We need a radio-controlled tracked firefighting robot with a fan cannon: a large fan in a barrel that tilts, plus a water nozzle that goes from jet to fog. It's for brigades that cover road tunnels, car parks and warehouses, where nobody can go in until the smoke is out. Three brigades will trial it and I want the first two robots with them before next winter, then about 30 a year. We're a small start-up, so I can't sink much into tooling before the trials tell us what to change. It should sell at around €150,000, so parts and labour for one must stay under €75,000.

It has to move 60,000 m³/h of air and 40 L/s of water, throw a straight jet 50 m, and aim from level to at least 35° up. The fire engine feeds it through a DN65 hose coupling at up to 12 bar, and it must drag 200 m of that hose, charged, on level ground. It should drive at 4 km/h, climb a 25° ramp and pass over 150 mm rubble. I want two hours at full fan before anyone has to top it up, on a 40 °C day, in smoke and spray.

Stowed, it goes on a trailer bed of 2.6 by 1.5 m and through a 2.1 m high door, and weighs 2.5 t at most, ready to work. The trucks have 24 V, so let it charge from that. The operator drives by picture, out of sight. If the radio drops or someone hits the stop, everything stops and stays put, even with one stuck contact.

# The design

**1. What pushes and pulls on it**

- Air: 60,000 m³/h is 16.7 m³/s.
- Water: 8 bar at the outlet gives 40 m/s, so 41 L/s pushes back with 41 × 40 = 1.6 kN.
- Hose: 200 m × 3.8 kg/m × 9.81 × 0.5 friction is 3.7 kN; I take 3.8 kN.
- Ramp: I budget 2,150 kg. At 25° that is 8.9 kN, plus about 1 kN of rolling drag.

**2. The barrel's bore is set by engine power**

A 500 mm bore would put 16.7 m³/s out at 85 m/s, which is 72 kW in the air alone. The duct is 620 mm inside and the muzzle 630 mm. Air leaves at 53 m/s, with 29 kW in the jet and 1.1 kN of thrust. A bore of 800 mm would raise the axis by 90 mm and the rim's top by 180 mm, and use up the door height.

Eight twisted blades run 5 to 8 mm inside the duct at 3,500 rpm. Each weighs about 0.5 kg and pulls with 0.5 × 0.175 × 366² = 12 kN on two M8 screws. Seven vanes behind them take out the swirl and carry the motor.

**3. Diesel and oil, not batteries**

The fan motor gives 130 N·m, or 48 kW. Two hours of that is 96 kWh. At about €400/kWh the pack costs €38,000, half the build budget. A bought 74 kW diesel wins.

Shafts or belts from an engine on rubber mounts to a tilting barrel would need joints at the pivot. Two pressure hoses and a drain line do the same job. A 42 cm³ pump drives a 28 cm³ motor in the barrel. The fan takes about 63 kW from the engine and the auxiliaries 7, so the controller cuts the fan first when the tracks need power.

**4. Tracks aim sideways, rams aim up**

A turntable would fit under the door, but it adds a ring bearing, a drive and rotary oil joints for a direction that the tracks already give. The budget rules it out. The barrel tilts from 0 to 40° on two 35 mm pins at the rear.

Jet, fan and hose all lift the muzzle: 1.6 × 0.72 + 1.1 × 0.40 + 3.8 × 0.67 = 4.1 kN·m. Two 40/25 rams pull with 2 × 766 mm² × 10 MPa = 15.3 kN. Their shortest lever, at 40°, is 0.39 m, which gives 6.0 kN·m. The ram feet stand over the 12 mm hull sides, so the deck sheet carries none of this. Counterbalance valves hold the angle.

**5. Pull, turn and climb**

Ramp, rolling drag and hose together need 13.7 kN. Each sprocket gives 1,400 N·m at 149 mm radius, 18.8 kN for both. A skid turn at 0.7 friction needs about 0.7 kN·m a side. At 72 rpm the speed is 4 km/h. At 0.7 grip a snagged hose pulls 14.8 kN, 1.7 m up: 25 kN·m against the weight's 14, which would tip the robot. So a 1 m aramid strap from the robot's kit ties the hose to a 2 t shackle in the right stern tow eye, 0.325 m up, where the same pull makes only 4.8 kN·m. Its noose sits behind the rear joint of a 3 m lead hose. Strap, shackle and lead aren't in the model yet. The coupling is never more than 1.4 m from the eye, so 0.6 m of the lead stays slack. Rated at 2 t, the strap holds 1.6 t in a noose, or 15.7 kN. Barrel and rams are still sized for the hose's drag.

Two 100 × 80 × 6 box beams cross the hull and carry the track frames. With the whole robot on one beam end, the stress is 21,100 N × 123 mm / 45,500 mm³ = 57 MPa. The frames are 8 mm S355, because open axle slots cut into their lower edges.

The idlers back onto springs that reach 29 kN. That puts 14.5 kN on each bearing, over the static rating of the wheels' 6305 ball bearings (about 11 kN), so the idlers get 21305 roller bearings of the same size.

**6. A water line that doesn't waste pressure**

The coupling's 66 mm waterway runs at 12 m/s. The pipe behind it is 88.9 × 4 stainless and runs at 8 m/s. A central baffle leaves a ring gap of 1,100 mm². A sleeve slides 30 mm: forward it guides a jet, back it lets the sheet open onto 24 teeth as fog. A 400 N self-locking actuator moves it.

**7. Breathing inside a closed hood**

About 67 kW of heat at a 28 K rise needs 2.4 kg/s of air. The radiator's face is 0.357 m², so the openings match it. Air enters by slots in the left panel (0.204 m²), under two raised lids and at the stern. It leaves by the front and the belly's nose (0.357 m²). Raised edges round both lids' openings keep run-off out; the exhaust's hole needs one too.

**8. Stopping with one stuck contact**

Two relays in series feed every solenoid, the fuel valve, nozzle and mast. Each has its own contact in the stop button and in the receiver. When either opens, the pumps go to neutral, spring brakes close and the tilt locks. The water runs on: the inlet needs a slow, full-bore, spring-closed valve on the same relays. A mast camera serves driving and a barrel camera aiming.

**How each family is made**

- Hull, hood, brackets, tanks: mostly laser-cut S235, bent and welded. A change after the trials is a new cutting file.
- Barrel shells: laser-cut and rolled. The fan shell is strapped tight round the vanes, and the muzzle shell round the fan shell, before their seams are welded.
- Flare, tail cone, spinner: spun on simple formers.
- Wheels, axles, pins, nozzle: turned. Pins are 42CrMo4, and the barrel's lugs turn on them in phosphor bronze bushes.
- Blades: investment-cast A356. At 240 a year a wax die pays, and it is one of the few dedicated tools.
- Hub: turned and milled from 6061, with a flat for each blade.

**Bought**

Engine, pumps, travel drives, rubber tracks, rams, fan motor, radiator, silencer, batteries, cameras, radio, coupling, actuator, lead hose, strap and shackle.

**Hoses and cables**

- Fan hoses are 19 mm bore. Under the hood each makes one sweep of 200 mm radius, against a least radius of 120.
- Beside the barrel they make round loops, behind quick couplers.
- Every loom has its own fuse. Two 12 V batteries give 24 V.

**Assembly and service**

1. Weld and paint hull, hood and barrel.
2. Fit wheels, idlers and drives. Push the idlers back, fit the tracks, tighten with grease.
3. Bolt in the valve bank. Join engine and pumps on the bench and lower them in.
4. Fit hoses, radiator, tanks, controls and batteries.
5. Lower the hood, then fit brackets and mast.
6. Balance the impeller, complete the barrel, hoist it on, and pin pivots and rams.
7. Hang the side panels and screw on the track side plates.

For service the panels lift off their studs, and the drive hubs disconnect for towing.

**Check against the brief**

- Air, 60,000 m³/h: to be tested. It needs 60% of the shaft power to reach the jet.
- Water, 40 L/s: 41 L/s at 8 bar by calculation, with 4 bar left for losses. To be tested. Missed behind 200 m of hose, which takes 39 bar at that flow: 41 × √(12/47) = 21 L/s. Is that enough, or may the hose be thicker?
- Throw, 50 m: to be tested; missed behind 200 m of hose, at 20 m/s.
- Aim: met, 0 to 40°.
- Hose drag, 4 km/h: met with DN65 hose: 4.8 of 18.8 kN, and 32 of the pump's 45 L/min a side.
- 25° ramp: met on force, 9.9 of 18.8 kN. Grip and balance are to be tested.
- 150 mm rubble: met, 185 mm under the hull sides' lower edges.
- Two hours: met on the level. About 49 L lies above the fuel outlet, at about 18 L/h.
- 40 °C: to be tested. The cooling fan's curve must be checked against these openings.
- Smoke and spray: not shown. Work out how soon soot clogs air cleaner and radiator, and spray the running robot.
- Stowed at 0°: met, 2,307 × 1,344 × 1,905 mm.
- 2.5 t: not shown, as 2,150 kg is a budget. Add up parts and fluids, then weigh the first robot.
- 24 V charging: met, by a 20 A socket to both batteries in series. The truck's side must limit the current.
- Driving by picture: not shown. Thick smoke blinds plain cameras, so the mast needs a thermal one. Radio range is to be tested.
- Stop with one fault: missed for the water, which runs on. The rest is built in, to be tested.
- €75,000: not costed; that takes quotes. The diesel, the missing turntable, cut-and-bent steel and bought drives serve it.
- Two robots before next winter, little tooling: not shown. Ask for delivery times and the wax die's price.

**Trade-offs I accept, and open points**

- At 40° the robot is 2.73 m long and 2.38 m high, so a low ceiling limits the tilt.
- Full fan doesn't go together with a full climb, or with dragging all the hose at 4 km/h.
- The crew must hook on the hose strap before each run; without it a snag still tips the robot. This stays open: a switch at the eye must block the drives until the strap is on. In a tight turn it can rub on the right track, which is to be tested.
- The track frames' slot roots are the most stressed structural steel, at an estimated 300 MPa of 355. Their fatigue life must be worked out before release, and the frames thickened if it is short.
- The slotted belly nose is weaker against stones than plain plate. Its 10 mm bars are still to be calculated for a strike at 4 km/h.
- The inner hose loop at the barrel has little bend radius to spare and must not be cut shorter. A burst would spray oil into the fire: it must be lengthened and fire-sleeved.

**Next**

Not yet in the model below, but needed before release:

1. Find a place beside the barrel for the inlet valve and its spring drive. Its bore and closing time depend on the hose.
2. Lay out the longer loop. With its sleeve on, it must clear the flare, the outer loop, the drain line and the cable from 0 to 40°.
3. Ask the buyer about the hose. The coupling and the lead hose wait, and so does the hose drag: the 110 mm bore that 41 L/s needs would pull with about 10 kN, not 3.8.
4. Add the thermal camera, the strap's switch at the tow eye and the raised edge round the exhaust's hole.

design.py (build123d, millimetres) builds the pieces and their assembly, and ends with product, the parts list, where each made piece names the folder of its shop programs. Its other words: bodies: what moves as one, the first standing still; joins: how the copies of a body hold; joints: a tree, each at 0 in the pose drawn; stops: copies that meet at the end of a range; loops: pins that close a linkage; couples: gears, screws, belts and cables; rolls: how it runs on the floor; springs: their two ends; cables: drawn only; order: each copy with the way it comes from, and how far; show: about six seconds of the product at work; along: threaded on before the wire is fixed; yearly: how many are made in a year; spec: the ratings, loads, sizes and flows of such a product; drives: what moves each axis; tools: tool points with their payload. Part 1 of 5:

FILE: design.py
"""Tracked fire-fighting robot with a tilting fan barrel and a jet and fog nozzle; diesel-hydraulic, radio-controlled."""
import math
from collections import namedtuple
from functools import cache

from build123d import *


WELD_GAP = 0.1  # where a turned piece is pushed into another, or a rolled shell is strapped tight on another, before welding
SLIDE_GAP = 1  # where hollow sections slide into place; the weld bridges it

# ---------------------------------------------------------------- hood; x forward, y to the left, z up from the floor
X_REAR, X_FRONT, HALF_WIDTH = -1040, 1090, 640
SILL, REAR_TOP, FRONT_TOP, DECK = 540, 680, 770, 1040
DECK_REAR, DECK_FRONT = -560, 690
HOOD_T, HOOD_BEND = 3, 4
HOOD_OUTLINE = [(X_REAR, SILL), (X_REAR, REAR_TOP), (DECK_REAR, DECK), (DECK_FRONT, DECK), (X_FRONT, FRONT_TOP), (X_FRONT, SILL)]
HOOD_SCREWS, CORNER_SCREW = [(-950, 645), (980, 645)], (-1005, 570)
JAMB_T, DOORWAY = 4, [(-905, SILL), (-905, 720), (-575, 965), (712, 965), (930, 818), (930, SILL)]  # behind each side panel
HANGER_X, HANGER_Z, HANGER_D, HANGER_HEAD, HANGER_LIFT, NOTCH_FLARE = (-480, 65, 610), 998, 18, 26, 15, 30  # studs in flared notches
GRIP_X, GRIP_SIZE, GRIP_ROOM = (-570, 430), (100, 25), 5  # finger pads under the panel's edge
RED_LAMP, BLUE_LAMP, SIDE_REFLECTOR = (-808, 706), (900, 718), (-830, 597)
STUD_D, STUD_PITCH, STUD_HOLE, PANEL_NUT_H = 22, 1.5, 22.5, 7  # M22 x 1.5 panel fittings
REAR_LAMP, ISOLATOR, REAR_SOCKET = (636, -230), (655, 290), (632, -460)  # height, y
TAKE_OFFS = [(612, 20), (612, 90)]  # height, y
SLOPE_SOCKET, SOCKET_H, RATING_PLATE, RATING_SIZE, RATING_T = (135, 40), 16, (105, 250), (100, 160), 1.5  # up the rear slope, y
RATING_RIVETS = (80, 140)
TAG_PLATES, TAG_SIZE = [(655, 50), (580, -385)], (28, 90)  # height, y
HEADLAMP = (245, 540)  # down the front slope, y
SLOT_W, SLOT_PITCH, SLOT_BAR = 18, 24, 15  # cooling air slots
SLOPE_GRILLE, FRONT_GRILLE, GRILLE_BANKS, GRILLE_L = (350, 10), (660, 8), 3, 240  # place and rows of the radiator's upper outlets
INTAKE_AT, INTAKE_L = (-630, 593), 210  # the lowest rear slot of the air inlet in the left side panel
INTAKE_BANKS = [(0, 11), *[(12, 4)] * 4, (0, 16), (0, 12)]  # first row and rows of each bank: behind, over and ahead of the oil tank
CAP_HOLE_AT, PLUG_HOLE = 120, 110  # down the front slope; plugged holes over the radiator's and the tanks' caps
HATCH_X, HATCH_SIZE, HATCH_T, HATCH_OPENING, HATCH_SCREWS = 280, (660, 540), 2, (520, 400), (590, 470)
COVER_X, COVER_SIZE, COVER_OPENING, COVER_SCREWS = -265, (410, 520), (300, 420), (360, 480)  # over the pumps
LID_POST, LID_POST_TAP, LID_POST_SPIGOT, DRIP_EDGE, COAMING, OPENING_R = (20, 43), 18, 12, 14, (4, 12), 30  # the cooling air enters under both lids' edges
CONSOLE_X, CONSOLE_L, CONSOLE_Y, CONSOLE_W, CONSOLE_LOW, CONSOLE_HIGH = 305, 300, -560, 200, 52, 82
STOP_BUTTON, KEY_SWITCH = (-90, 105), (-25, 70)  # along the console, up its face
SELECTORS, PILOT_LAMPS = [(30, 70), (75, 70), (115, 70)], [(-15, 140), (45, 140), (105, 140)]
FAN_LINES, COUPLER_X, COUPLER_H, COUPLER_T, DECK_ELBOW_X = (-470, -530), -345, 33, 5, -105
BULKHEAD_D, BULKHEAD_PITCH, BULKHEAD_HOLE, BULKHEAD_NUT, UNION_NUT, UNION_GRIP = 36, 2, 36.5, (46, 10), (46, 24), 12  # M36 x 2, for 25S fittings of ISO 8434-1
LOOP_GLANDS = [(-530, -575), (-530, -612), (-500, 0)]
RAM_GLANDS = [(x, side * 285) for side in (-1, 1) for x in (-420, -470)]
AERIAL = (-450, 570)
SILENCER_X, SILENCER_Y, SILENCER_D, SILENCER_L, SILENCER_H = 270, 470, 180, 470, 105
SILENCER_INLET, SILENCER_SOCKET = 185, 35
SILENCER_PIPE = (54, 51)  # the tail pipe and its bore
SILENCER_FEET = [(x, y) for x in (-180, 120) for y in (-10, 60)]
MAST, MAST_PAN, MAST_T, MAST_PCD, MAST_H, MAST_ARM = (728, -462), 20, 10, 134, 200, 136
MAST_BOLTS_X, MAST_CABLE_AT = (570, 630), 47  # down the front slope

# ---------------------------------------------------------------- hull
HULL_IN, HULL_T, BELLY_T, BELLY_BEND, CLEARANCE = 375, 12, 8, 10, 190
HULL_Y, HULL_OUT = HULL_IN + HULL_T / 2, HULL_IN + HULL_T
HULL_REAR, HULL_FRONT = -1030, 1080
BELLY_OUTLINE = [(HULL_FRONT, SILL), (HULL_FRONT, 370), (740, CLEARANCE), (-930, CLEARANCE), (HULL_REAR, 330), (HULL_REAR, SILL)]
TOW_EYES, TOW_EYE_R, TOW_EYE_D = [(-1060, 325), (1085, 325)], 40, 28  # for towing, lashing and lifting
STERN_GRILLE, NOSE_GRILLE, BELLY_PITCH = (3, 3, 230), (26, 2, 140), 28  # rows, banks and slot length of the lower air inlet and outlet
RAIL_T, RAIL_W, RAIL_FROM, RAIL_TO, RAIL_BOLTS = 16, 100, -540, 675, 60
WINDOW_SILL, WINDOW_TOP, WINDOWS = 565, 960, [(-520, -180), (-120, 280), (340, 700)]
REAR_WINDOW = [(-910, WINDOW_SILL), (-590, WINDOW_SILL), (-590, 920), (-910, 680)]
BEAM_X, BEAM_SECTION, BEAM_WALL, BEAM_R, BEAM_HALF = (-380, 200), (100, 80), 6, 12, 604
FENDER_T, FENDER_W = 8, 248
FENDER_Y, FENDER_TOP = HULL_OUT + FENDER_W / 2, SILL + FENDER_T
GUSSET_X, GUSSET_SIZE = (-565, 735), (200, 160)
POST_T, POST_SIZE = 10, (80, 130)
PIVOT_BEAM = (365, 585)  # up the rear slope
SHELF_T, SHELF_TOP, SHELF_SIZE = 12, 350, (100, 130)
RADIATOR_X, RADIATOR_Z, RADIATOR_BOLTS, RADIATOR_SIZE, RADIATOR_SEAL_W = 820, 380, (50, 660), (120, 700, 510), 20
BAFFLE_X = 728
PUMP_REST_X, PUMP_REST_Y, PUMP_REST_SIZE, PUMP_FOOT_T, PUMP_FOOT_BOLTS = -535, 125, (90, 340), 16, 90
VALVES_AT, FUSES_AT, WALL_BOLTS = (-220, 470), (860, 720), (200, 100)  # valve bank inside the left wall, a fuse box outside each
LEVEL_AT, LEVEL_SCREWS = (-450, 500), 40  # the hull's inclinometer, inside the right wall
BELLY_DRAINS, DRAIN_D, SUMP_HOLE, SUMP_HOLE_D = [(x, y) for x in (-860, -40, 680) for y in (-330, 330)], 20, (350, 0), 80

# ---------------------------------------------------------------- bumpers
BUMPER_T, BUMPER_REAR, BUMPER_FRONT, BUMPER_Z, BUMPER_R = 5, -1150, -1048, (395, 565), 70
BUMPER_HOLE, BUMPER_HOLE_D, STRIP_Z, STRIP_SIZE = (400, 475), 36, 420, (40, 350)
STAY_Y, STAY_Z, STAY_SIDE, FLANGE_T, FLANGE_SIZE, FLANGE_BOLTS = 270, 465, 70, 15, (150, 120), (110, 80)
FRONT_BAR, FRONT_BAR_Z, FRONT_CAP_T, BAR_WALL = (60, 180), 470, 4, (5, 10)  # wall, corner radius

# ---------------------------------------------------------------- running gear; rubber track 230 x 72 x 58
TRACK_Y, TRACK_W, LINKS, BELT_T, TREAD_H = 510, 230, 58, 24, 16
LUG_IN, LUG_OUT, LUG_H, TRACK_HOLE = 17, 37, 22, (40, 28)
SPROCKET, SPROCKET_R, SPROCKET_TIP, SPROCKET_T, TEETH = (-800, 330), 137, 160, 20, 13
IDLER, IDLER_R = (770, 350), 117
WHEEL_R, WHEEL_W, WHEEL_BORE, GROOVE_W, GROOVE_DEPTH = 70, 140, 50, 84, 26
WHEEL_Z, WHEEL_PITCH, WHEELS = TREAD_H + BELT_T + WHEEL_R, 264, 6
WHEEL_X = [(k - (WHEELS - 1) / 2) * WHEEL_PITCH for k in range(WHEELS)]
CARRIER_Z = SPROCKET[1] + SPROCKET_R - WHEEL_R
BEARING_BORE, BEARING_D, BEARING_W, BEARING_AT, BEARING_GRIP = 25, 62, 17, 44, 0.02  # 6305-2RS, and 21305 in the idlers
WHEEL_SEAL_AT, WHEEL_SEAL_BORE, WHEEL_SEAL_W = 62, 35, 7  # DIN 3760, with grease behind it
AXLE_D, AXLE_TAP, AXLE_TAP_DEPTH, AXLE_END, AXLE_SLOT, AXLE_WASHER = 32, 12, 32, 85.5, 25.4, (35, 13, 5)
FRAME_IN, FRAME_T, FRAME_BEND, FRAME_Z, FRAME_HALF = 80, 8, 18, (80, 203), 690
NOTCH_R, NOTCH_PITCH, NOTCH_TOP = 40, 130, 125  # relief notches beside the frame's inner axle slots
FRAME_OUT, BEAM_Z = FRAME_IN + FRAME_T, FRAME_Z[1] + BEAM_SECTION[1] / 2
BEAM_TOP = FRAME_Z[1] + BEAM_SECTION[1]
RECOIL, BLOCK_SIZE, BLOCK_T, YOKE_ARM_T, YOKE_BACK_T, YOKE_H, YOKE_DEPTH = 20, (70, 40), 12, 6, 20, 156, 125
SPRING_WIRE, SPRING_D, SPRING_COILS, SPRING_FREE, SPRING_FITTED, SEAT_L, SPRING_WALL_T = 28, 155, 4.5, 263, 240, 20, 16  # 15.6 to 29 kN
SLACKEN, TAKE_UP, ADJUSTER_D, ADJUSTER_FLANGE, PISTON_D, PISTON_L = 60, 25, 70, 20, 50, 130  # the grease cylinder's stroke back and forward
YOKE_X = IDLER[0] - YOKE_DEPTH - YOKE_BACK_T
SPRING_WALL_X = YOKE_X - SLACKEN - ADJUSTER_FLANGE - SPRING_FITTED
DRIVE_PILOT, DRIVE_PCD, DRIVE_BOLTS, DRIVE_FLANGE, DRIVE_END, DRIVE_MOTOR = 165, 192, 8, 216, 215, 150
SPROCKET_AT = TRACK_Y - HULL_OUT - SPROCKET_T / 2
CAP_D, CAP_H, CAP_PCD, CAP_SCREWS, CAP_WEB = 216, 23, 128, 6, 10
SKIRT_T, SKIRT_OUT, SKIRT_NOSE_R, SKIRT_REFLECTOR = 3, 625, 90, (222, 332)
SKIRT_OUTLINE = [(668, 92), (-728, 104), (-768, 152), (-665, 280), (-668, IDLER[1] + SKIRT_NOSE_R)]
STANDOFF_D, STANDOFF_L = 30, SKIRT_OUT - SKIRT_T - TRACK_Y - FRAME_OUT
STANDOFFS, SHORT_STANDOFFS = [(-528, 140), (264, 140), (BEAM_X[0], 325)], [(360, 325), (690, 255)]

# ---------------------------------------------------------------- engine bay
ENGINE_X, CRANK_Z, ENGINE_FEET, ENGINE_FOOT_Y, MOUNT_H = -60, 480, (75, 620), 285, 50
SAE3_PILOT, SAE3_PCD, SAE3_D, SAE3_BOLTS = 409.6, 428.6, 451, 12  # SAE 3 flywheel housing
FLYWHEEL_X, FLYWHEEL_PCD, FLYWHEEL_BOLTS, COUPLING_T = 39.6, 333.4, 8, 12  # SAE 11 1/2 flywheel
SAEB_PILOT, SAEB_BOLTS, PUMP_FLANGE_T = 101.6, 146, 14  # SAE B pump flange
SAEB_SHAFT, SAEBB_SHAFT, PUMP_HALF = (22.2, 41), (25.4, 46), 90  # SAE B and B-B splines: diameter, length from the flange
EXHAUST_Y, EXHAUST_Z, EXHAUST_D, EXHAUST_SLEEVE, EXHAUST_BEND, EXHAUST_BOLTS, EXHAUST_FLANGE_T = 280, 870, 60, 90, 120, 114, 8
TURBO_AT, AIR_HOSE_D, AIR_BORE = (230, 300), 80, 70  # to the left of the crankshaft and over it
CLEANER_D, CLEANER_X, CLEANER_AXIS, CLEANER_STUB, CLEANER_OUTLET = 210, (-145, 155), (-14, 110), 120, 160  # its axis over its foot; the outlet's angle points it up through the hull's window
BELL_L, TRAVEL_PUMP_L, FAN_PUMP_L, GEAR_PUMP_L = 90, 360, 180, 120
PUMP_X = [ENGINE_X - BELL_L, ENGINE_X - BELL_L - FAN_PUMP_L, ENGINE_X - BELL_L - FAN_PUMP_L - TRAVEL_PUMP_L]
TANK_X, TANK_L, TANK_W, TANK_H, TANK_T, TANK_BEND, TANK_LIP = -70, 860, 225, 320, 3, 4, 10
TANK_BOLTS, FILLER, FILLER_D = (910, 120), (-100, 45), 60
TANK_OUTLET, TANK_PORTS, TANK_DRAIN_Z = (0, 55), [(-200, 255), (-300, 255)], 25  # the outlet at mid-length stays covered uphill and down; the ports take the return and the leak oil
BOSS_D, BOSS_L, BOSS_OUT, LARGE_BOSS_D = 36, 24, 15, 54
TEE_L, TEE_H, MOTOR_DRAIN_D = 72, 30, 14  # the leak tee, and the fan motor's drain hose of 8 bore
BATTERY_X, BATTERY_SIZE, BATTERY_BOLTS, BATTERY_POSTS, CLAMP_T, TRAY_T, TRAY_H = 569, (278, 175, 175), 200, (198, 41), 6, 2, 30
BOX_X, BOX_SIZE, BOX_WALL, BOX_BOLTS = -760, (320, 190, 100), 3, (344, 140)
LID_SCREWS, LID_T, GLAND_PITCH, GLANDS, GLAND_H = (300, 170), 8, 36, 8, 35
BOARD_SIZE, BOARD_T, BOARD_Y, BOARD_H = (300, 90), 1.6, 17, 29
BOARD_HOLES = [(x, y) for x in (-144, -72, 0, 72, 144) for y in (-38, 38)]
TERMINAL_X, TERMINAL_Y = [(k - (GLANDS - 1) / 2) * GLAND_PITCH for k in range(GLANDS)], 37
PLUG_ROW, SUPPLY_ROW, PEG_D = TERMINAL_Y - 1, TERMINAL_Y - 6, 3
PEG_PITCHES = (0, 7.7, 13.7, 7.7, 0, 0, 13.7, 0)  # Micro-Fit 3.0 headers; the fifth is a Mini-Fit Jr
PEG_HOLES = [(x + j * pitch / 2, SUPPLY_ROW + 7.3 if k == 4 else PLUG_ROW + 4.3) for k, (x, pitch) in enumerate(zip(TERMINAL_X, PEG_PITCHES)) for j in ((-1, 1) if pitch else (0,))]
RADIOS, RADIO_SIZE, RADIO_SCREWS = [(-65, -62), (65, -62)], (84, 44, 26), 96

# ---------------------------------------------------------------- closed-circuit hoses under the hood
# ISO 8434-1 cones 25S and 16S, on adapters in ISO 6149 ports. Stud and cone: thread, pitch, length; collar and nut: across flats, height; ferrule: diameter, length
HoseSize = namedtuple("HoseSize", "hose bore stud collar cone nut grip pipe bend drop reach ferrule")
FAN_HOSE = HoseSize(hose=28, bore=19, stud=(33, 2, 18), collar=(41, 17), cone=(BULKHEAD_D, BULKHEAD_PITCH, 18), nut=UNION_NUT, grip=UNION_GRIP,
                    pipe=25, bend=40, drop=75, reach=125, ferrule=(37, 65))
TRAVEL_HOSE = HoseSize(hose=22, bore=12, stud=(22, 1.5, 15), collar=(27, 13), cone=(24, 1.5, 14), nut=(30, 20), grip=10,
                       pipe=16, bend=25, drop=45, reach=95, ferrule=(29, 50))
OIL_PORT_DEPTH, HOSE_STRAIGHT, FAN_HOSE_R, DECK_HOSE_ANGLE = 22, 50, 200, 150  # the hose leaves each ferrule straight
FAN_PUMP_PORTS, TRAVEL_PUMP_PORTS = [(-90, 35), (-150, -35)], [(-205, -15), (-175, 40)]  # ahead of the pump's flange, over its shaft
DRIVE_PORTS = 64  # apart, in the motor's inner end

# ---------------------------------------------------------------- tilt axis
PIVOT, TILT, TILT_RANGE = (-785, 1035), 18, (0, 40)
PIVOT_ALONG, PIVOT_DROP, PIVOT_Y, PIVOT_D = 295, 400, 240, 35
FOOT_T, CHEEK_T, LUG_T, LUG_PLAY = 10, 12, 20, 1
PIVOT_FOOT, PIVOT_FOOT_Y, PIVOT_FOOT_W, PIVOT_BOLTS = (375, 590), 260, 200, [(s, y) for s in (440, 525) for y in (-75, 75)]
RAM_FOOT, RAM_TOP, RAM_PIN_D, RAM_EYE_W, RAM_FOOT_BOLTS = (-312, 1078), (685, 205), 20, 25, 140
RAM_STROKE, RAM_TUBE_L, RAM_FORK_L, RAM_PIN_GRIP, RAM_THREAD_L = 320, 405, 140, 51, 25
RAM_CLOSED, RAM_BORE, RAM_FLOOR, RAM_PISTON = 562, 40, 36, 22
BUSH_GRIP, PIN_PLAY = 0.05, 0.1

# ---------------------------------------------------------------- barrel; x from the rim along its axis
DUCT_R, DUCT_T, SHELL_T, SEAM, BARREL_L, SEAM_LAP = 310, 5, 3, 880, 1440, 30
SHELL_R = DUCT_R + DUCT_T
MUZZLE_R = SHELL_R + WELD_GAP + SHELL_T
BELL_R, BELL_ANGLE, BELL_KNEE, RIM_R, HOOP_D = 250, 53, 20, 454, 16
FLARE_L = round(BELL_R * math.sin(math.radians(BELL_ANGLE)) + BELL_KNEE * (1 - math.sin(math.radians(BELL_ANGLE))), 1)
LIP_FROM, LIP_TO, LIP_ANGLE, LIP_CORNER = 905, 1535, 96, 40
GUARD_R, GUARD_T, GUARD_PCD, GUARD_SCREWS, WIRE_D, WIRE_PITCH, WIRE_REACH, WIRES = (415, 450), 4, 884, 8, 5, 45, 434, 9
WIRE_SET_DOWN = 0.045  # where two wires cross and are welded
PLATE_T, CRADLE_X, CRADLE_HALF, CRADLE_DEPTH = 8, (246, 344), 265, 345
HORN_X = (RAM_TOP[0] - 46, RAM_TOP[0] + 46)
SADDLE_X, STRUT_AT, STRUT_SIDE, STRUT_WALL = (420, 1140), (-302, 240), 25, (2, 4)
PORT_X, PORT_ANGLE, PORT_SPREAD, PORT_BOSS_L, PORT_OUT = 575, 182, 6.5, 14, 6
DRAIN_X, POD_PORT, POD_PORT_SPREAD, MOTOR_PORTS = 520, 44, 13.5, 60
DISC_X, DISC_ANGLES, DISC_D = 235, (162, 176), 56
GROMMET_HOLE, GROMMET_LIP = 20, 2
JUNCTION_AT, JUNCTION_SCREWS = (-300, 208), 50
PERCH_X, PERCH_Y, PERCH_TOP, PERCH_T, SIGHT_SCREWS, SIGHT_H = 790, -95, 332, 5, 68, 30
# fan
POD_R, POD_FROM, POD_TO, POD_RING_R, POD_PCD, POD_SCREWS, CONE_L, CONE_FLANGE = 125, 430, 760, 92, 214, 6, 160, 123
VANES, VANE_T, VANE_FROM, VANE_TO, VANE_FLAP, VANE_ANGLE, VANE_START = 7, 4, 490, 700, 55, 25, 2
MOTOR_PLATE_T, MOTOR_PILOT, MOTOR_PCD, SHAFT_D, SHAFT_L = 12, 100, 125, 25, 50  # ISO 3019-2 flange
KEY_W, KEY_H, KEY_L, KEY_CHAMFER, KEY_SEAT = 8, 7, 40, 0.3, 4  # DIN 6885
HUB_X, HUB_L, HUB_R, HUB_FLAT, HUB_POCKET_R, HUB_WEB, HUB_BOSS = 296, 96, 125, 116, 94, 28, 24
HUB_GRIP, BALANCE_PCD, BALANCE_DEPTH = 0.04, 210, 16
BLADES, BLADE_FOOT_D, BLADE_FOOT_T, BLADE_SCREWS, TIP_R = 8, 90, 12, 58, 302
BLADE_ROWS = [(0, 80, 62, 12), (60, 90, 54, 10), (120, 100, 47, 8), (TIP_R - HUB_FLAT - BLADE_FOOT_T, 108, 42, 6)]  # height, chord, pitch angle, thickness
SPINNER_L, SPINNER_FLANGE, SPINNER_PCD, DOME_R, DOME_T, SPUN_R = 80, 116, 216, 92, 2, 20

# ---------------------------------------------------------------- water pipe and nozzle; DN65 inlet
PIPE_AT, PIPE_D, PIPE_WALL, PIPE_X = (-290, 320), 88.9, 4, (330, 1165)
ELBOW_R, ELBOW_ANGLE, ELBOW_ROLL, TAIL_ANGLE = 114, 45, 42, 67
NIPPLE_L, NIPPLE_COLLAR, NIPPLE_THREAD, NIPPLE_PITCH, WATERWAY = 63, 34, 85, 2, 66
BRACKET_T, GASKET_D, GASKET_T, GASKET_SQUEEZE = 6, 82, 3, 0.6
SPIDER_D, SPIDER_T, SPIDER_ARM, SPIDER_BOSS = 73, 15, 8, 22
NOZZLE_X, NOZZLE_L, NOZZLE_D, SLIDE_D = PIPE_X[1] + NIPPLE_COLLAR + BRACKET_T, 207, 104, 96
GASKET_SEAT = NIPPLE_L - NIPPLE_COLLAR + GASKET_T - GASKET_SQUEEZE  # from the collar, which stops the thread
SPIDER_AT = GASKET_SEAT - BRACKET_T
SEAL_AT, SEAL_GROOVE, BAFFLE_AT, BAFFLE_H = 165, (91, 3.8), 186, 33
BANDS_AT, BAND_W, BAND_T, BAND_D, BARE_D = (107, 191), 10, 1.5, 96.1, 95.4  # the sleeve runs on two PTFE bands, clear of the body
SLEEVE_AT, SLEEVE_L, SLEEVE_NECK, SLEEVE_D, SLEEVE_TRAVEL, SLEEVE_PCD = 100, 130, 60, 132, 30, 120
RING_L, RING_THREAD, RING_PITCH, RING_SPIGOT, RING_DEPTH, RELIEF_W = 37, 120, 1.5, 14, 19, 4
FOG_TEETH, FOG_TOOTH_R, FOG_TOOTH_H, FOG_SLOT = 24, 55, 6, 8
NOZZLE_THREAD_L, RING_THREAD_L = SPIDER_AT - 1.5 * NIPPLE_PITCH, RING_SPIGOT + 2
ACTUATOR_DROP, ACTUATOR_L, ACTUATOR_SCREWS = 88, 118, 24

COARSE = {3: 0.5, 4: 0.7, 5: 0.8, 6: 1, 8: 1.25, 10: 1.5, 12: 1.75, 20: 2.5}  # ISO 261
CLEAR = {3: 3.4, 4: 4.5, 5: 5.5, 6: 6.6, 8: 9, 10: 11, 12: 13.5, 20: 22}  # ISO 273
LOW = (Align.CENTER, Align.CENTER, Align.MIN)


# ================================================================ helpers
def polar(r, angle):
    return r * math.cos(math.radians(angle)), r * math.sin(math.radians(angle))


def circle_of(pcd, count, start=0):
    return [polar(pcd / 2, start + k * 360 / count) for k in range(count)]


def corners_of(size, centre=(0, 0)):
    return [(centre[0] + i * size[0] / 2, centre[1] + j * size[1] / 2) for i in (-1, 1) for j in (-1, 1)]


def at(point, axis=(0, 0, 1), across=None):
    """A place whose z runs along axis."""
    return Location(Plane(point, x_dir=across, z_dir=axis))


def inset(corners, depth):
    """The open polyline that runs depth to the right of corners."""
    points = [Vector(p) for p in corners]
    normals = [(b - a).normalized().cross(Vector(0, 0, 1)) for a, b in zip(points, points[1:])]
    moved = [p + (m + n) * (depth / (1 + m.dot(n))) for p, m, n in zip(points, normals[:1] + normals, normals + normals[-1:])]
    return [(p.X, p.Y) for p in moved]


def folded(corners, thickness, radius, plane=Plane.XY):
    """The section of a bent sheet; corners run clockwise along its outside."""
    inner = inset(corners, thickness)
    with BuildSketch(plane) as section:
        with BuildLine():
            FilletPolyline(*corners, radius=radius + thickness)
            FilletPolyline(*inner, radius=radius)
            Line(corners[0], inner[0])
            Line(corners[-1], inner[-1])
        make_face()
    return section.sketch


def half_section(points):
    """The section of a round piece from (radius, z) points."""
    with BuildSketch(Plane.XZ) as section:
        Polygon(*points, align=None)
    return section.sketch


def tube_section(size, wall, radius):
    with BuildSketch() as section:
        RectangleRounded(*size, radius)
        RectangleRounded(size[0] - 2 * wall, size[1] - 2 * wall, radius - wall, mode=Mode.SUBTRACT)
    return section.sketch


def tap_drill(d):
    return round(d - COARSE[d] + 0.01, 1)


def blind_thread(d, depth, top=0, way=-1):
    """A blind tapped hole as (radius, z), from the drill's point to its mouth."""
    core, drilled = tap_drill(d) / 2, depth + 3 * COARSE[d]
    return [(r, top + way * z) for r, z in [(0, drilled + core * math.tan(math.radians(20))), (core, drilled), (core, depth), (d / 2, depth), (d / 2, 0)]]


@cache
def tapped_hole(d, depth):
    with BuildPart() as hole:
        revolve(half_section([*blind_thread(d, depth), (0, 0)]), Axis.Z)
    return hole.part


@cache
def block(x, y, z, radius=0):
    """A box between limits, with rounded upright edges."""
    with BuildPart() as box:
        with BuildSketch(Plane.XY.offset(z[0])), Locations((sum(x) / 2, sum(y) / 2)):
            if radius:
                RectangleRounded(abs(x[1] - x[0]), abs(y[1] - y[0]), radius)
            else:
                Rectangle(abs(x[1] - x[0]), abs(y[1] - y[0]))
        extrude(amount=z[1] - z[0])
    return box.part


def rod(start, end, d):
    way = Vector(end) - Vector(start)
    return Solid.make_cylinder(d / 2, way.length, Plane(start, z_dir=way))


def slots(rows, banks, length, pitch=SLOT_PITCH):
    """Banks of air slots that run along y."""
    with BuildSketch() as grille:
        with GridLocations(pitch, length + SLOT_BAR, rows, banks):
            SlotOverall(length, SLOT_W, rotation=90)
    return grille.sketch


def pair(spacing):
    return [(j * spacing / 2, 0) for j in (-1, 1)]


def axle_slot(angle):
    """An open slot whose round end seats an axle."""
    with BuildSketch() as slot:
        SlotCenterPoint(polar(30, angle), (0, 0), AXLE_SLOT)
    return slot.sketch


REAR_PANEL = Plane((X_REAR, 0, 0), x_dir=(0, 0, 1), z_dir=(-1, 0, 0))
REAR_SLOPE = Plane((X_REAR, 0, REAR_TOP), x_dir=(DECK_REAR - X_REAR, 0, DECK - REAR_TOP), z_dir=(REAR_TOP - DECK, 0, DECK_REAR - X_REAR))
TOP_DECK = Plane.XY.offset(DECK)
FRONT_SLOPE = Plane((DECK_FRONT, 0, DECK), x_dir=(X_FRONT - DECK_FRONT, 0, FRONT_TOP - DECK), z_dir=(DECK - FRONT_TOP, 0, X_FRONT - DECK_FRONT))
FRONT_PANEL = Plane((X_FRONT, 0, 0), x_dir=(0, 0, 1), z_dir=(1, 0, 0))
NOSE_FROM, NOSE_TO, STERN_FROM, STERN_TO = [Vector(x, 0, z) for x, z in BELLY_OUTLINE[1:5]]
NOSE = Plane((NOSE_FROM + NOSE_TO) / 2, x_dir=(0, 1, 0), z_dir=(NOSE_TO - NOSE_FROM).cross(Vector(0, 1, 0)))
STERN = Plane((STERN_FROM + STERN_TO) / 2, x_dir=STERN_TO - STERN_FROM, z_dir=(STERN_TO - STERN_FROM).cross(Vector(0, 1, 0)))
CONSOLE_FACE = Plane((0, 0, CONSOLE_LOW), x_dir=(1, 0, 0), z_dir=(0, CONSOLE_LOW - CONSOLE_HIGH, CONSOLE_W))
CONSOLE_OUTLINE = [(0, 0), (0, CONSOLE_LOW), (CONSOLE_W, CONSOLE_HIGH), (CONSOLE_W, 0)]
SIDES = (-1, 1)  # right, left
RAM_BOLTS = [p for side in SIDES for p in corners_of((RAM_FOOT_BOLTS, RAIL_BOLTS), (RAM_FOOT[0], side * HULL_Y))]
MAST_BOLTS = [(x, -HULL_Y + j * RAIL_BOLTS / 2) for x in MAST_BOLTS_X for j in SIDES]
MAST_SCREWS = circle_of(MAST_PCD, 4, 60)
LUG_SCREWS = circle_of(SLEEVE_PCD, 3, 270)  # one stands at the root of the actuator's tab
SLOPE_BOLTS = [(s, side * PIVOT_FOOT_Y + y) for side in SIDES for s, y in PIVOT_BOLTS]
FILLERS = [(TANK_X + side * FILLER[0], side * (FENDER_Y + FILLER[1])) for side in SIDES]
LID_POSTS = [*corners_of(HATCH_SCREWS, (HATCH_X, 0)), *corners_of(COVER_SCREWS, (COVER_X, 0))]
PUMP_REST_TOP = CRANK_Z - PUMP_HALF + 5 - PUMP_FOOT_T - MOUNT_H
BUMPER_BOLTS = [p for side in SIDES for p in corners_of(FLANGE_BOLTS, (side * STAY_Y, STAY_Z))]


def on_slope(along, height):
    """(x, z) of a point over the rear slope."""
    point = REAR_SLOPE.from_local_coords((along, 0, height))
    return point.X, point.Z


# ================================================================ hull: one weldment
def make_hull_side():
    top = inset(HOOD_OUTLINE, HOOD_T + RAIL_T)[2:4]
    keel = inset(BELLY_OUTLINE, -5)
    with BuildPart() as part:
        with BuildSketch():
            Polygon(*keel[1:5], (keel[4][0], REAR_TOP - 20), *top, (keel[1][0], FRONT_TOP - 20), align=None)
            with Locations(*TOW_EYES):
                Circle(TOW_EYE_R)
            for (x, z), way in zip(TOW_EYES, (1, -1)):
                with Locations((x + way * 2 * TOW_EYE_R, z)):
                    Rectangle(4 * TOW_EYE_R, 2 * TOW_EYE_R)
            with Locations(*TOW_EYES):
                Circle(TOW_EYE_D / 2, mode=Mode.SUBTRACT)
            with BuildSketch(mode=Mode.SUBTRACT) as windows:
                Polygon(*REAR_WINDOW, align=None)
                for start, end in WINDOWS:
                    with Locations(((start + end) / 2, (WINDOW_SILL + WINDOW_TOP) / 2)):
                        Rectangle(end - start, WINDOW_TOP - WINDOW_SILL)
                fillet(windows.vertices(), 20)
            with Locations(*[(x, BEAM_Z - SLIDE_GAP) for x in BEAM_X]):  # the hull rests on the beams' tops
                RectangleRounded(BEAM_SECTION[0] + 2 * SLIDE_GAP, BEAM_SECTION[1] + 2 * SLIDE_GAP, BEAM_R - 2, mode=Mode.SUBTRACT)
            with Locations(*[(x, CARRIER_Z) for x in BEAM_X]):
                Circle(40 / 2, mode=Mode.SUBTRACT)  # for the carrier's bolt and washer
            with Locations(SPROCKET):
                Circle((DRIVE_PILOT + 0.6) / 2, mode=Mode.SUBTRACT)
                with Locations(*circle_of(DRIVE_PCD, DRIVE_BOLTS)):
                    Circle(CLEAR[12] / 2, mode=Mode.SUBTRACT)
            with Locations(*corners_of(WALL_BOLTS, VALVES_AT), *corners_of(WALL_BOLTS, FUSES_AT)):
                Circle(8 / 2, mode=Mode.SUBTRACT)
            with Locations(LEVEL_AT), Locations(*pair(LEVEL_SCREWS)):
                Circle(5 / 2, mode=Mode.SUBTRACT)
        extrude(amount=HULL_T / 2, both=True)
    return part.part


def make_belly():
    """The slots in its nose run fore and aft, so that it skids over rubble."""
    with BuildPart() as part:
        extrude(folded(BELLY_OUTLINE, BELLY_T, BELLY_BEND, Plane.XZ), amount=HULL_IN, both=True)
        for x, way in ((HULL_REAR, -1), (HULL_FRONT, 1)):
            with Locations(*[at((x, y, z), (way, 0, 0)) for y, z in BUMPER_BOLTS]):
                Hole(CLEAR[12] / 2, BELLY_T)
        for d, points in ((DRAIN_D, BELLY_DRAINS), (SUMP_HOLE_D, [SUMP_HOLE])):
            with Locations(*[(*p, CLEARANCE + BELLY_T) for p in points]):
                Hole(d / 2, BELLY_T)
        for face, grille in ((STERN, STERN_GRILLE), (NOSE, NOSE_GRILLE)):
            with BuildSketch(face):
                add(slots(*grille, BELLY_PITCH))
            extrude(amount=-BELLY_T, mode=Mode.SUBTRACT)
    return part.part


def make_cross_beam():
    with BuildPart() as part:
        extrude(tube_section(BEAM_SECTION, BEAM_WALL, BEAM_R), amount=BEAM_HALF, both=True)
    return part.part


def make_track_frame():
    """The relief notches lead the tension in its lower edges past the roots of the slots."""
    low, high = FRAME_Z
    with BuildPart() as part:
        extrude(folded([(-FRAME_OUT, low), (-FRAME_OUT, high), (FRAME_OUT, high), (FRAME_OUT, low)], FRAME_T, FRAME_BEND, Plane.YZ), amount=FRAME_HALF, both=True)
        with BuildSketch(Plane.XZ), Locations(*[(x, WHEEL_Z) for x in WHEEL_X]):
            add(axle_slot(270))
        extrude(amount=FRAME_OUT, both=True, mode=Mode.SUBTRACT)
        with BuildSketch(Plane.XZ), Locations(*[(x, NOTCH_TOP - NOTCH_R) for x in WHEEL_X[1:-1]]), Locations(*pair(NOTCH_PITCH)):
            Circle(NOTCH_R)
        extrude(amount=FRAME_OUT, both=True, mode=Mode.SUBTRACT)
    return part.part


def make_carrier_cheek():
    half, height = BEAM_SECTION[0] / 2 - BEAM_R, CARRIER_Z - BEAM_TOP
    with BuildPart() as part:
        with BuildSketch():
            Polygon((-half, -height), (half, -height), (30, 0), (-30, 0), align=None)
            Circle(30)
            add(axle_slot(90), mode=Mode.SUBTRACT)
        extrude(amount=FRAME_T / 2, both=True)
    return part.part


def make_idler_cheek():
    """The slot guides the idler's slide block. The nose lies inside the drawn-back idler, and the window lets a grease gun reach the valve."""
    rear, nose, top = SPRING_WALL_X - SPRING_WALL_T - 4, IDLER[0] + 42, IDLER[1] + YOKE_H / 2
    with BuildPart() as part:
        with BuildSketch():
            Polygon((rear, 135), (690, 135), (nose, IDLER[1] - 40), (nose, IDLER[1] + 40), (nose - 22, top), (rear, top), align=None)
            with Locations((IDLER[0] - SLACKEN - BLOCK_SIZE[0] / 2 - 8, IDLER[1])):
                Rectangle(200, BLOCK_SIZE[1] + 0.8, align=(Align.MIN, Align.CENTER), mode=Mode.SUBTRACT)
            with Locations((490, 315)):
                RectangleRounded(190, 130, 25, mode=Mode.SUBTRACT)
        extrude(amount=FRAME_T / 2, both=True)
    return part.part


def make_spring_wall():
    with BuildPart() as part:
        with BuildSketch():
            with Locations((0, FRAME_Z[1] - IDLER[1])):
                Rectangle(2 * FRAME_OUT, IDLER[1] + YOKE_H / 2 - FRAME_Z[1], align=(Align.CENTER, Align.MIN))
            Circle(CLEAR[20] / 2, mode=Mode.SUBTRACT)
        extrude(amount=SPRING_WALL_T / 2, both=True)
    return part.part


FENDER_HOLES = [*corners_of(TANK_BOLTS, (TANK_X, 0)), *[(BATTERY_X, j * BATTERY_BOLTS / 2) for j in SIDES], *corners_of(BOX_BOLTS, (BOX_X, 0))]


def make_fender():
    with BuildPart() as part:
        with BuildSketch():
            with Locations(((HULL_REAR + HULL_FRONT) / 2, 0)):
                Rectangle(HULL_FRONT - HULL_REAR, FENDER_W)
            with Locations(*FENDER_HOLES):
                Circle(8 / 2, mode=Mode.SUBTRACT)
            with Locations(*[(x, FENDER_W / 2) for x in GRIP_X]):
                RectangleRounded(GRIP_SIZE[0] + 2 * GRIP_ROOM, 2 * (GRIP_SIZE[1] + GRIP_ROOM), GRIP_ROOM, mode=Mode.SUBTRACT)
        extrude(amount=FENDER_T)
    return part.part


def gusset(width, height):
    """A corner plate, nicked to clear the weld in the corner."""
    with BuildPart() as part:
        with BuildSketch():
            Polygon((10, 0), (width, 0), (width, 15), (15, height), (0, height), (0, 10), align=None)
        extrude(amount=PLATE_T / 2, both=True)
    return part.part


def make_fender_gusset():
    return gusset(*GUSSET_SIZE)


def make_shelf_rib():
    return gusset(70, 100)


def make_hood_post():
    with BuildPart() as part:
        with BuildSketch():
            with Locations((0, FENDER_TOP - HOOD_SCREWS[0][1])):
                Rectangle(*POST_SIZE, align=(Align.CENTER, Align.MIN))
            Circle(10 / 2, mode=Mode.SUBTRACT)
        extrude(amount=POST_T / 2, both=True)
        chamfer(part.edges().filter_by(Axis.Z).group_by(Axis.Y)[-1], 15)
    return part.part


RAIL_HOLES = [(x, j * RAIL_BOLTS / 2) for x in (RAM_FOOT[0] - RAM_FOOT_BOLTS / 2, RAM_FOOT[0] + RAM_FOOT_BOLTS / 2, *MAST_BOLTS_X) for j in SIDES]


def make_deck_rail():
    with BuildPart() as part:
        with BuildSketch():
            with Locations(((RAIL_FROM + RAIL_TO) / 2, 0)):
                RectangleRounded(RAIL_TO - RAIL_FROM, RAIL_W, 10)
            with Locations(*RAIL_HOLES):
                Circle(12 / 2, mode=Mode.SUBTRACT)
        extrude(amount=RAIL_T)
    return part.part


def make_pivot_beam():
    with BuildPart() as part:
        with BuildSketch():
            with Locations((sum(PIVOT_BEAM) / 2, 0)):
                RectangleRounded(PIVOT_BEAM[1] - PIVOT_BEAM[0], 2 * HULL_OUT + 30, 10)
            with Locations(*SLOPE_BOLTS):
                Circle(12 / 2, mode=Mode.SUBTRACT)
        extrude(amount=RAIL_T)
    return part.part


def make_engine_shelf():
    with BuildPart() as part:
        with BuildSketch():
            with Locations((0, HULL_IN - ENGINE_FOOT_Y)):
                Rectangle(*SHELF_SIZE, align=(Align.CENTER, Align.MAX))
            Circle(12 / 2, mode=Mode.SUBTRACT)
        extrude(amount=SHELF_T)
        chamfer(part.edges().filter_by(Axis.Z).group_by(Axis.Y)[0], 15)
    return part.part


def make_radiator_shelf():
    with BuildPart() as part:
        with BuildSketch():
            with Locations((BAFFLE_X - RADIATOR_X - 8, 0)):
                Rectangle(RADIATOR_X - BAFFLE_X + 8 + RADIATOR_SIZE[0] / 2, 2 * HULL_IN, align=(Align.MIN, Align.CENTER))
            with Locations(*corners_of(RADIATOR_BOLTS)):
                Circle(10 / 2, mode=Mode.SUBTRACT)
        extrude(amount=SHELF_T)
    return part.part


def make_air_baffle():
    """Closes the hull under the radiator, so that hot air isn't drawn back; water drains past its corners."""
    with BuildPart() as part:
        with BuildSketch() as plate:
            Rectangle(2 * HULL_IN, RADIATOR_Z - SHELF_T - CLEARANCE - BELLY_T, align=(Align.CENTER, Align.MIN))
            chamfer(plate.vertices().group_by(Axis.Y)[0], 20)
        extrude(amount=HOOD_T / 2, both=True)
    return part.part


def pump_plate(thickness, holes):
    with BuildPart() as part:
        with BuildSketch():
            RectangleRounded(*PUMP_REST_SIZE, 5)
            for spacing, d in holes:
                with GridLocations(0, spacing, 1, 2):
                    Circle(d / 2, mode=Mode.SUBTRACT)
        extrude(amount=thickness)
    return part.part


def make_pump_shelf():
    """Carries the tail of the pump stack on two mounts like the engine's."""
    return pump_plate(SHELF_T, [(2 * PUMP_REST_Y, 12)])


def make_pump_foot():
    return pump_plate(PUMP_FOOT_T, [(2 * PUMP_REST_Y, CLEAR[12]), (PUMP_FOOT_BOLTS, CLEAR[12])])


def make_pump_leg():
    half, height = PUMP_REST_SIZE[0] / 2 - 5, PUMP_REST_TOP - SHELF_T - CLEARANCE - BELLY_T
    with BuildPart() as part:
        with BuildSketch():
            Polygon((-half - 25, 0), (half + 25, 0), (half, height), (-half, height), align=None)
        extrude(amount=PLATE_T / 2, both=True)
    return part.part


def sleeve(outer, bore, length, edge=0.5):
    """A turned sleeve with broken edges."""
    r, b = outer / 2, bore / 2
    with BuildPart() as part:
        revolve(half_section([(b, 0), (r - edge, 0), (r, edge), (r, length - edge), (r - edge, length), (b, length)]), Axis.Z)
    return part.part


def make_standoff():
    return sleeve(STANDOFF_D, 8, STANDOFF_L)


def make_short_standoff():
    return sleeve(STANDOFF_D, 8, STANDOFF_L - FRAME_T)


# ================================================================ running gear
def track_path(height):
    """The line that runs height outside the track's inner face, from the top of the sprocket forward: for each wheel a straight to it and an arc round it."""
    wheels = [(SPROCKET, SPROCKET_R), (IDLER, IDLER_R), ((WHEEL_X[-1], WHEEL_Z), WHEEL_R), ((WHEEL_X[0], WHEEL_Z), WHEEL_R)]
    pairs = [(Vector(a), ra + height, Vector(b), rb + height) for (a, ra), (b, rb) in zip(wheels, wheels[1:] + wheels[:1])]
    normals = [math.degrees(math.atan2((b - a).Y, (b - a).X) + math.acos((ra - rb) / (b - a).length)) for a, ra, b, rb in pairs]
    edges = []
    for (a, ra, b, rb), start, end in zip(pairs, normals, normals[1:] + normals[:1]):
        edges.append(Edge.make_line(a + polar(ra, start), b + polar(rb, start)))
        edges.append(Edge.make_three_point_arc(*[b + polar(rb, start - part * ((start - end) % 360)) for part in (0, 0.5, 1)]))
    return edges


def track_places(phase):
    """One place a link on the pitch line: x along the track, y outward, z across."""
    edges, places = track_path(BELT_T / 2), []
    pitch = sum(edge.length for edge in edges) / LINKS
    for link in range(LINKS):
        left, k = (link + phase - LINKS // 2) % LINKS * pitch, 0
        while left > edges[k].length:
            left, k = left - edges[k].length, k + 1
        places.append(at(edges[k] @ (left / edges[k].length), (0, 0, 1), edges[k] % (left / edges[k].length)))
    return places

def make_track():
    half = BELT_T / 2
    with BuildPart(mode=Mode.PRIVATE) as lugs:
        for start in (LUG_IN, -LUG_OUT):
            with BuildSketch(Plane.XY.offset(start)):
                Polygon((-7, -half - LUG_H), (7, -half - LUG_H), (15, -half + 3), (-15, -half + 3), align=None)
            extrude(amount=LUG_OUT - LUG_IN)
    with BuildPart(mode=Mode.PRIVATE) as tread:
        with BuildSketch():
            Polygon((-21, half - 4), (21, half - 4), (12, half + TREAD_H + 2), (-12, half + TREAD_H + 2), align=None)
        extrude(amount=TRACK_W / 2 - LUG_IN - 2)
    with BuildPart() as part:
        extrude(Face(Wire(track_path(BELT_T)), [Wire(track_path(0))]), amount=TRACK_W / 2, both=True)
        add([place * lug for place in track_places(0.5) for lug in lugs.solids()])
        add([place * Pos(0, 0, LUG_IN) * tread.part for place in track_places(0.25)])
        add([place * Pos(0, 0, 2 - TRACK_W / 2) * tread.part for place in track_places(0.75)])
        extrude(Face(Wire(track_path(BELT_T + TREAD_H))), amount=TRACK_W, both=True, mode=Mode.INTERSECT)
        with Locations(*track_places(0)):
            Box(TRACK_HOLE[0], 2 * BELT_T, TRACK_HOLE[1], mode=Mode.SUBTRACT)
    return part.part


def make_sprocket():
    with BuildPart() as part:
        with BuildSketch():
            Circle(SPROCKET_R)
            with PolarLocations(0, TEETH, 90):
                Polygon((SPROCKET_R - 4, -18), (SPROCKET_R + 11, -13), (SPROCKET_TIP, -6), (SPROCKET_TIP, 6), (SPROCKET_R + 11, 13), (SPROCKET_R - 4, 18), align=None)
            Circle((DRIVE_PILOT + 0.6) / 2, mode=Mode.SUBTRACT)
            with Locations(*circle_of(DRIVE_PCD, DRIVE_BOLTS)):
                Circle(CLEAR[10] / 2, mode=Mode.SUBTRACT)
        extrude(amount=SPROCKET_T)
    return part.part


def make_hub_cap():
    r = CAP_D / 2
    with BuildPart() as part:
        revolve(half_section([(0, 0), (r - 1, 0), (r, 1), (r, CAP_H - 4), (r - 4, CAP_H), (r - 14, CAP_H), (r - 27, CAP_WEB), (0, CAP_WEB)]), Axis.Z)
        with Locations(*circle_of(CAP_PCD, CAP_SCREWS)):
            Cylinder(CLEAR[8] / 2, CAP_WEB, align=LOW, mode=Mode.SUBTRACT)
    return part.part


def wheel(radius):
    """Twin treads that straddle the track's guide lugs, with a seat for a bearing and its seal at each end."""
    half, groove, seat = WHEEL_W / 2, GROOVE_W / 2, (BEARING_D - BEARING_GRIP) / 2
    side = [(WHEEL_BORE / 2, BEARING_AT), (seat, BEARING_AT), (seat, half - 1), (seat + 1, half), (radius - 2, half), (radius, half - 2), (radius, groove), (radius - GROOVE_DEPTH, groove)]
    with BuildPart() as part:
        revolve(half_section(side + [(r, -z) for r, z in reversed(side)]), Axis.Z)
    return part.part


def make_road_wheel():
    return wheel(WHEEL_R)


def make_idler():
    return wheel(IDLER_R)


def make_axle():
    """Its ends lie in the frame's slots, which carry the load; the bolts only clamp."""
    end, seat = AXLE_END, (BEARING_BORE + BEARING_GRIP / 2) / 2
    side = [*blind_thread(AXLE_TAP, AXLE_TAP_DEPTH, end), (seat - 1, end), (seat, end - 1), (seat, BEARING_AT), (AXLE_D / 2, BEARING_AT)]
    with BuildPart() as part:
        revolve(half_section(side + [(r, -z) for r, z in reversed(side)]), Axis.Z)
    return part.part


def make_axle_spacer():
    """The seal's lips run on it."""
    return sleeve(WHEEL_SEAL_BORE, BEARING_BORE + 0.3, FRAME_IN - BEARING_AT - BEARING_W, 1)


def make_yoke_arm():
    with BuildPart() as part:
        with BuildSketch() as plate:
            with Locations((YOKE_X - IDLER[0], 0)):
                Rectangle(IDLER[0] - YOKE_X + 42, YOKE_H, align=(Align.MIN, Align.CENTER))
            chamfer(plate.vertices().group_by(Axis.X)[-1], 15)
            add(axle_slot(0), mode=Mode.SUBTRACT)
        extrude(amount=YOKE_ARM_T / 2, both=True)
    return part.part


def make_yoke_back():
    with BuildPart() as part:
        with BuildSketch():
            Rectangle(2 * FRAME_IN, YOKE_H)
            Circle(20 / 2, mode=Mode.SUBTRACT)
        extrude(amount=YOKE_BACK_T / 2, both=True)
    return part.part


def make_slide_block():
    """Welded to the yoke arm across its two ends only; the long edges slide."""
    with BuildPart() as part:
        with BuildSketch():
            RectangleRounded(*BLOCK_SIZE, 4)
            Circle(CLEAR[AXLE_TAP] / 2, mode=Mode.SUBTRACT)
        extrude(amount=BLOCK_T / 2, both=True)
    return part.part


SPRING_SPIGOT = SPRING_D / 2 - SPRING_WIRE - 1


def make_spring_seat():
    """Centres the spring's rear end; it is welded on through its bore."""
    bore, spigot = 80 / 2, SPRING_SPIGOT
    with BuildPart() as part:
        revolve(half_section([(bore, 0), (spigot, 0), (spigot, SEAT_L - 3), (spigot - 3, SEAT_L), (bore, SEAT_L)]), Axis.Z)
    return part.part


def ring(outer, bore, length):
    with BuildPart() as part:
        with BuildSketch():
            Circle(outer / 2)
            Circle(bore / 2, mode=Mode.SUBTRACT)
        extrude(amount=length)
    return part.part


def make_recoil_spring():
    return ring(SPRING_D, SPRING_D - 2 * SPRING_WIRE, SPRING_FITTED)


def make_side_plate():
    with BuildPart() as part:
        with BuildSketch() as plate:
            with BuildLine():
                Polyline(*SKIRT_OUTLINE, (IDLER[0], IDLER[1] + SKIRT_NOSE_R))
                nose = JernArc((IDLER[0], IDLER[1] + SKIRT_NOSE_R), (1, 0), SKIRT_NOSE_R, -125)
                Line(nose @ 1, SKIRT_OUTLINE[0])
            make_face()
            fillet(plate.vertices().sort_by(Axis.Y)[:3], 25)
            with Locations(*STANDOFFS, *SHORT_STANDOFFS):
                Circle(CLEAR[8] / 2, mode=Mode.SUBTRACT)
        extrude(amount=SKIRT_T / 2, both=True)
    return part.part


# ================================================================ bumpers
BUMPER_OUTLINE = [(BUMPER_FRONT, -HALF_WIDTH), (BUMPER_REAR, -HALF_WIDTH), (BUMPER_REAR, HALF_WIDTH), (BUMPER_FRONT, HALF_WIDTH)]


def make_bumper_skin():
    with BuildPart() as part:
        extrude(folded(BUMPER_OUTLINE, BUMPER_T, BUMPER_R), amount=BUMPER_Z[1] - BUMPER_Z[0], dir=(0, 0, 1))
        with Locations(*[at((BUMPER_REAR, side * BUMPER_HOLE[0], BUMPER_HOLE[1] - BUMPER_Z[0]), (-1, 0, 0)) for side in SIDES]):
            Hole(BUMPER_HOLE_D / 2, BUMPER_T)
    return part.part


def tag(size):
    with BuildPart() as part:
        with BuildSketch():
            RectangleRounded(*size, 4)
        extrude(amount=RATING_T)
    return part.part


def make_rubbing_strip():
    return tag(STRIP_SIZE)


def make_bumper_plate():
    with BuildPart() as part:
        with BuildSketch() as plate:
            Polygon(*inset(BUMPER_OUTLINE, BUMPER_T)[::-1], align=None)
            fillet(plate.vertices().group_by(Axis.X)[0], BUMPER_R + 0.5)
        extrude(amount=BUMPER_T)
    return part.part


STAY_L = HULL_REAR - FLANGE_T - BUMPER_REAR - BUMPER_T


def make_bumper_stay():
    with BuildPart() as part:
        extrude(tube_section((STAY_SIDE, STAY_SIDE), *BAR_WALL), amount=STAY_L)
    return part.part


def make_bumper_flange():
    with BuildPart() as part:
        with BuildSketch():
            RectangleRounded(*FLANGE_SIZE, 10)
            Circle(10, mode=Mode.SUBTRACT)
            with Locations(*corners_of(FLANGE_BOLTS)):
                Circle(12 / 2, mode=Mode.SUBTRACT)
        extrude(amount=FLANGE_T / 2, both=True)
    return part.part


def make_front_bar():
    with BuildPart() as part:
        extrude(tube_section(FRONT_BAR, *BAR_WALL), amount=HALF_WIDTH - FRONT_CAP_T, both=True)
    return part.part


def make_front_cap():
    with BuildPart() as part:
        with BuildSketch():
            RectangleRounded(*FRONT_BAR, BAR_WALL[1])
            with Locations((0, 14 - FRONT_BAR[1] / 2)):
                Circle(2.5, mode=Mode.SUBTRACT)  # vent and drain
        extrude(amount=FRONT_CAP_T / 2, both=True)
    return part.part


# ================================================================ hood
def make_hood_roof():
    stud = STUD_HOLE
    holes = [
        (REAR_PANEL, stud, [REAR_LAMP, ISOLATOR, REAR_SOCKET, *TAKE_OFFS]),
        (REAR_SLOPE, stud, [SLOPE_SOCKET]),
        (REAR_SLOPE, 4.2, corners_of(RATING_RIVETS, RATING_PLATE)),
        (REAR_SLOPE, 15, SLOPE_BOLTS),
        (TOP_DECK, 15, RAM_BOLTS + MAST_BOLTS),
        (TOP_DECK, stud, [*LOOP_GLANDS, *RAM_GLANDS, AERIAL]),
        (TOP_DECK, BULKHEAD_HOLE, [(DECK_ELBOW_X, y) for y in FAN_LINES]),
        (TOP_DECK, PLUG_HOLE, FILLERS),
        (TOP_DECK, LID_POST_SPIGOT + 2 * WELD_GAP, LID_POSTS),
        (TOP_DECK, EXHAUST_D + 20, [(SILENCER_X + SILENCER_INLET, SILENCER_Y)]),
        (TOP_DECK, CLEAR[8], [(SILENCER_X + x, SILENCER_Y + y) for x, y in SILENCER_FEET]),
        (FRONT_SLOPE, PLUG_HOLE, [(CAP_HOLE_AT, 0)]),
        (FRONT_SLOPE, stud, [(HEADLAMP[0], side * HEADLAMP[1]) for side in SIDES]),
        (FRONT_SLOPE, GROMMET_HOLE, [(MAST_CABLE_AT, MAST[1])]),
    ]
    with BuildPart() as part:
        extrude(folded(HOOD_OUTLINE, HOOD_T, HOOD_BEND, Plane.XZ), amount=HALF_WIDTH - HOOD_T, both=True)
        for face, d, points in holes:
            with Locations(*[face.location * Pos(p) for p in points]):
                Hole(d / 2, HOOD_T)
        with BuildSketch(TOP_DECK):
            with Locations((HATCH_X, 0)):
                RectangleRounded(*HATCH_OPENING, OPENING_R)
            with Locations((COVER_X, 0)):
                RectangleRounded(*COVER_OPENING, OPENING_R)
            with Locations((CONSOLE_X, CONSOLE_Y + CONSOLE_W / 2)):
                RectangleRounded(CONSOLE_L - 24, CONSOLE_W - 24, 15)
        extrude(amount=-HOOD_T, mode=Mode.SUBTRACT)
        for face, (place, rows) in ((FRONT_SLOPE, SLOPE_GRILLE), (FRONT_PANEL, FRONT_GRILLE)):
            with BuildSketch(face), Locations((place, 0)):
                add(slots(rows, GRILLE_BANKS, GRILLE_L))
            extrude(amount=-HOOD_T, mode=Mode.SUBTRACT)
    return part.part


def end_wall(outline, holes=()):
    """The flat end of a bent cover."""
    with BuildPart() as part:
        with BuildSketch():
            with BuildLine():
                FilletPolyline(*outline[::-1], radius=HOOD_BEND + HOOD_T)
                Line(outline[0], outline[-1])
            make_face()
            for point, d in holes:
                with Locations(point):
                    Circle(d / 2, mode=Mode.SUBTRACT)
        extrude(amount=HOOD_T / 2, both=True)
    return part.part


def make_hood_side():
    """Hangs on three studs and is held by three screws."""
    return end_wall(HOOD_OUTLINE, [(RED_LAMP, STUD_HOLE), (BLUE_LAMP, STUD_HOLE), (CORNER_SCREW, 8), *[(p, 12) for p in HOOD_SCREWS]])


def make_intake_side():
    """The left side panel lets most of the cooling air in."""
    with BuildPart() as part:
        add(make_hood_side())
        with BuildSketch(), Locations(INTAKE_AT):
            with Locations(*[(bank * (INTAKE_L + SLOT_BAR), (first + row) * SLOT_PITCH) for bank, (first, rows) in enumerate(INTAKE_BANKS) for row in range(rows)]):
                SlotOverall(INTAKE_L, SLOT_W)
        extrude(amount=HOOD_T / 2, both=True, mode=Mode.SUBTRACT)
    return part.part


def make_hood_jamb():
    """The arch that stiffens the roof's edge and carries a side panel, whose studs are free from 7 to 26 mm of lift."""
    seat = HANGER_D / 2 + 1
    foot, rise = Vector(polar(seat, -NOTCH_FLARE)), Vector(polar(60, 90 - NOTCH_FLARE))
    outline = [(x, max(z, FENDER_TOP + 2)) for x, z in inset(HOOD_OUTLINE, HOOD_T)]
    with BuildPart() as part:
        with BuildSketch():
            with BuildLine():
                FilletPolyline(*outline[::-1], radius=HOOD_BEND + 0.5)
                Line(outline[0], outline[-1])
            make_face()
            with BuildSketch(mode=Mode.SUBTRACT) as doorway:
                Polygon(*DOORWAY[::-1], align=None)
                fillet(doorway.vertices(), 8)
            with Locations(*[(x, HANGER_Z + 1) for x in HANGER_X]):
                Circle(seat, mode=Mode.SUBTRACT)
                Polygon(foot, foot + rise, (-foot.X - rise.X, foot.Y + rise.Y), (-foot.X, foot.Y), align=None, mode=Mode.SUBTRACT)
            with Locations(CORNER_SCREW):
                Circle(6 / 2, mode=Mode.SUBTRACT)
            with Locations(*HOOD_SCREWS):
                Circle(14 / 2, mode=Mode.SUBTRACT)
        extrude(amount=JAMB_T / 2, both=True)
    return part.part


def make_panel_hanger():
    """A headed stud, butt-welded behind the side panel; the head has a lead-in."""
    neck, head, throat = HANGER_D / 2, HANGER_HEAD / 2, JAMB_T + 0.5
    with BuildPart() as part:
        revolve(half_section([(0, -throat - 5), (head - 1, -throat - 5), (head, -throat - 4), (head, -throat - 1.5), (neck, -throat), (neck, 0), (0, 0)]), Axis.Z)
    return part.part


def make_panel_grip():
    """Welded behind the side panel's lower edge, where fingers lift it from under the fender."""
    with BuildPart() as part:
        with BuildSketch() as pad:
            Rectangle(*GRIP_SIZE, align=(Align.CENTER, Align.MAX))
            fillet(pad.vertices().group_by(Axis.Y)[0], 8)
        extrude(amount=FENDER_T)
    return part.part
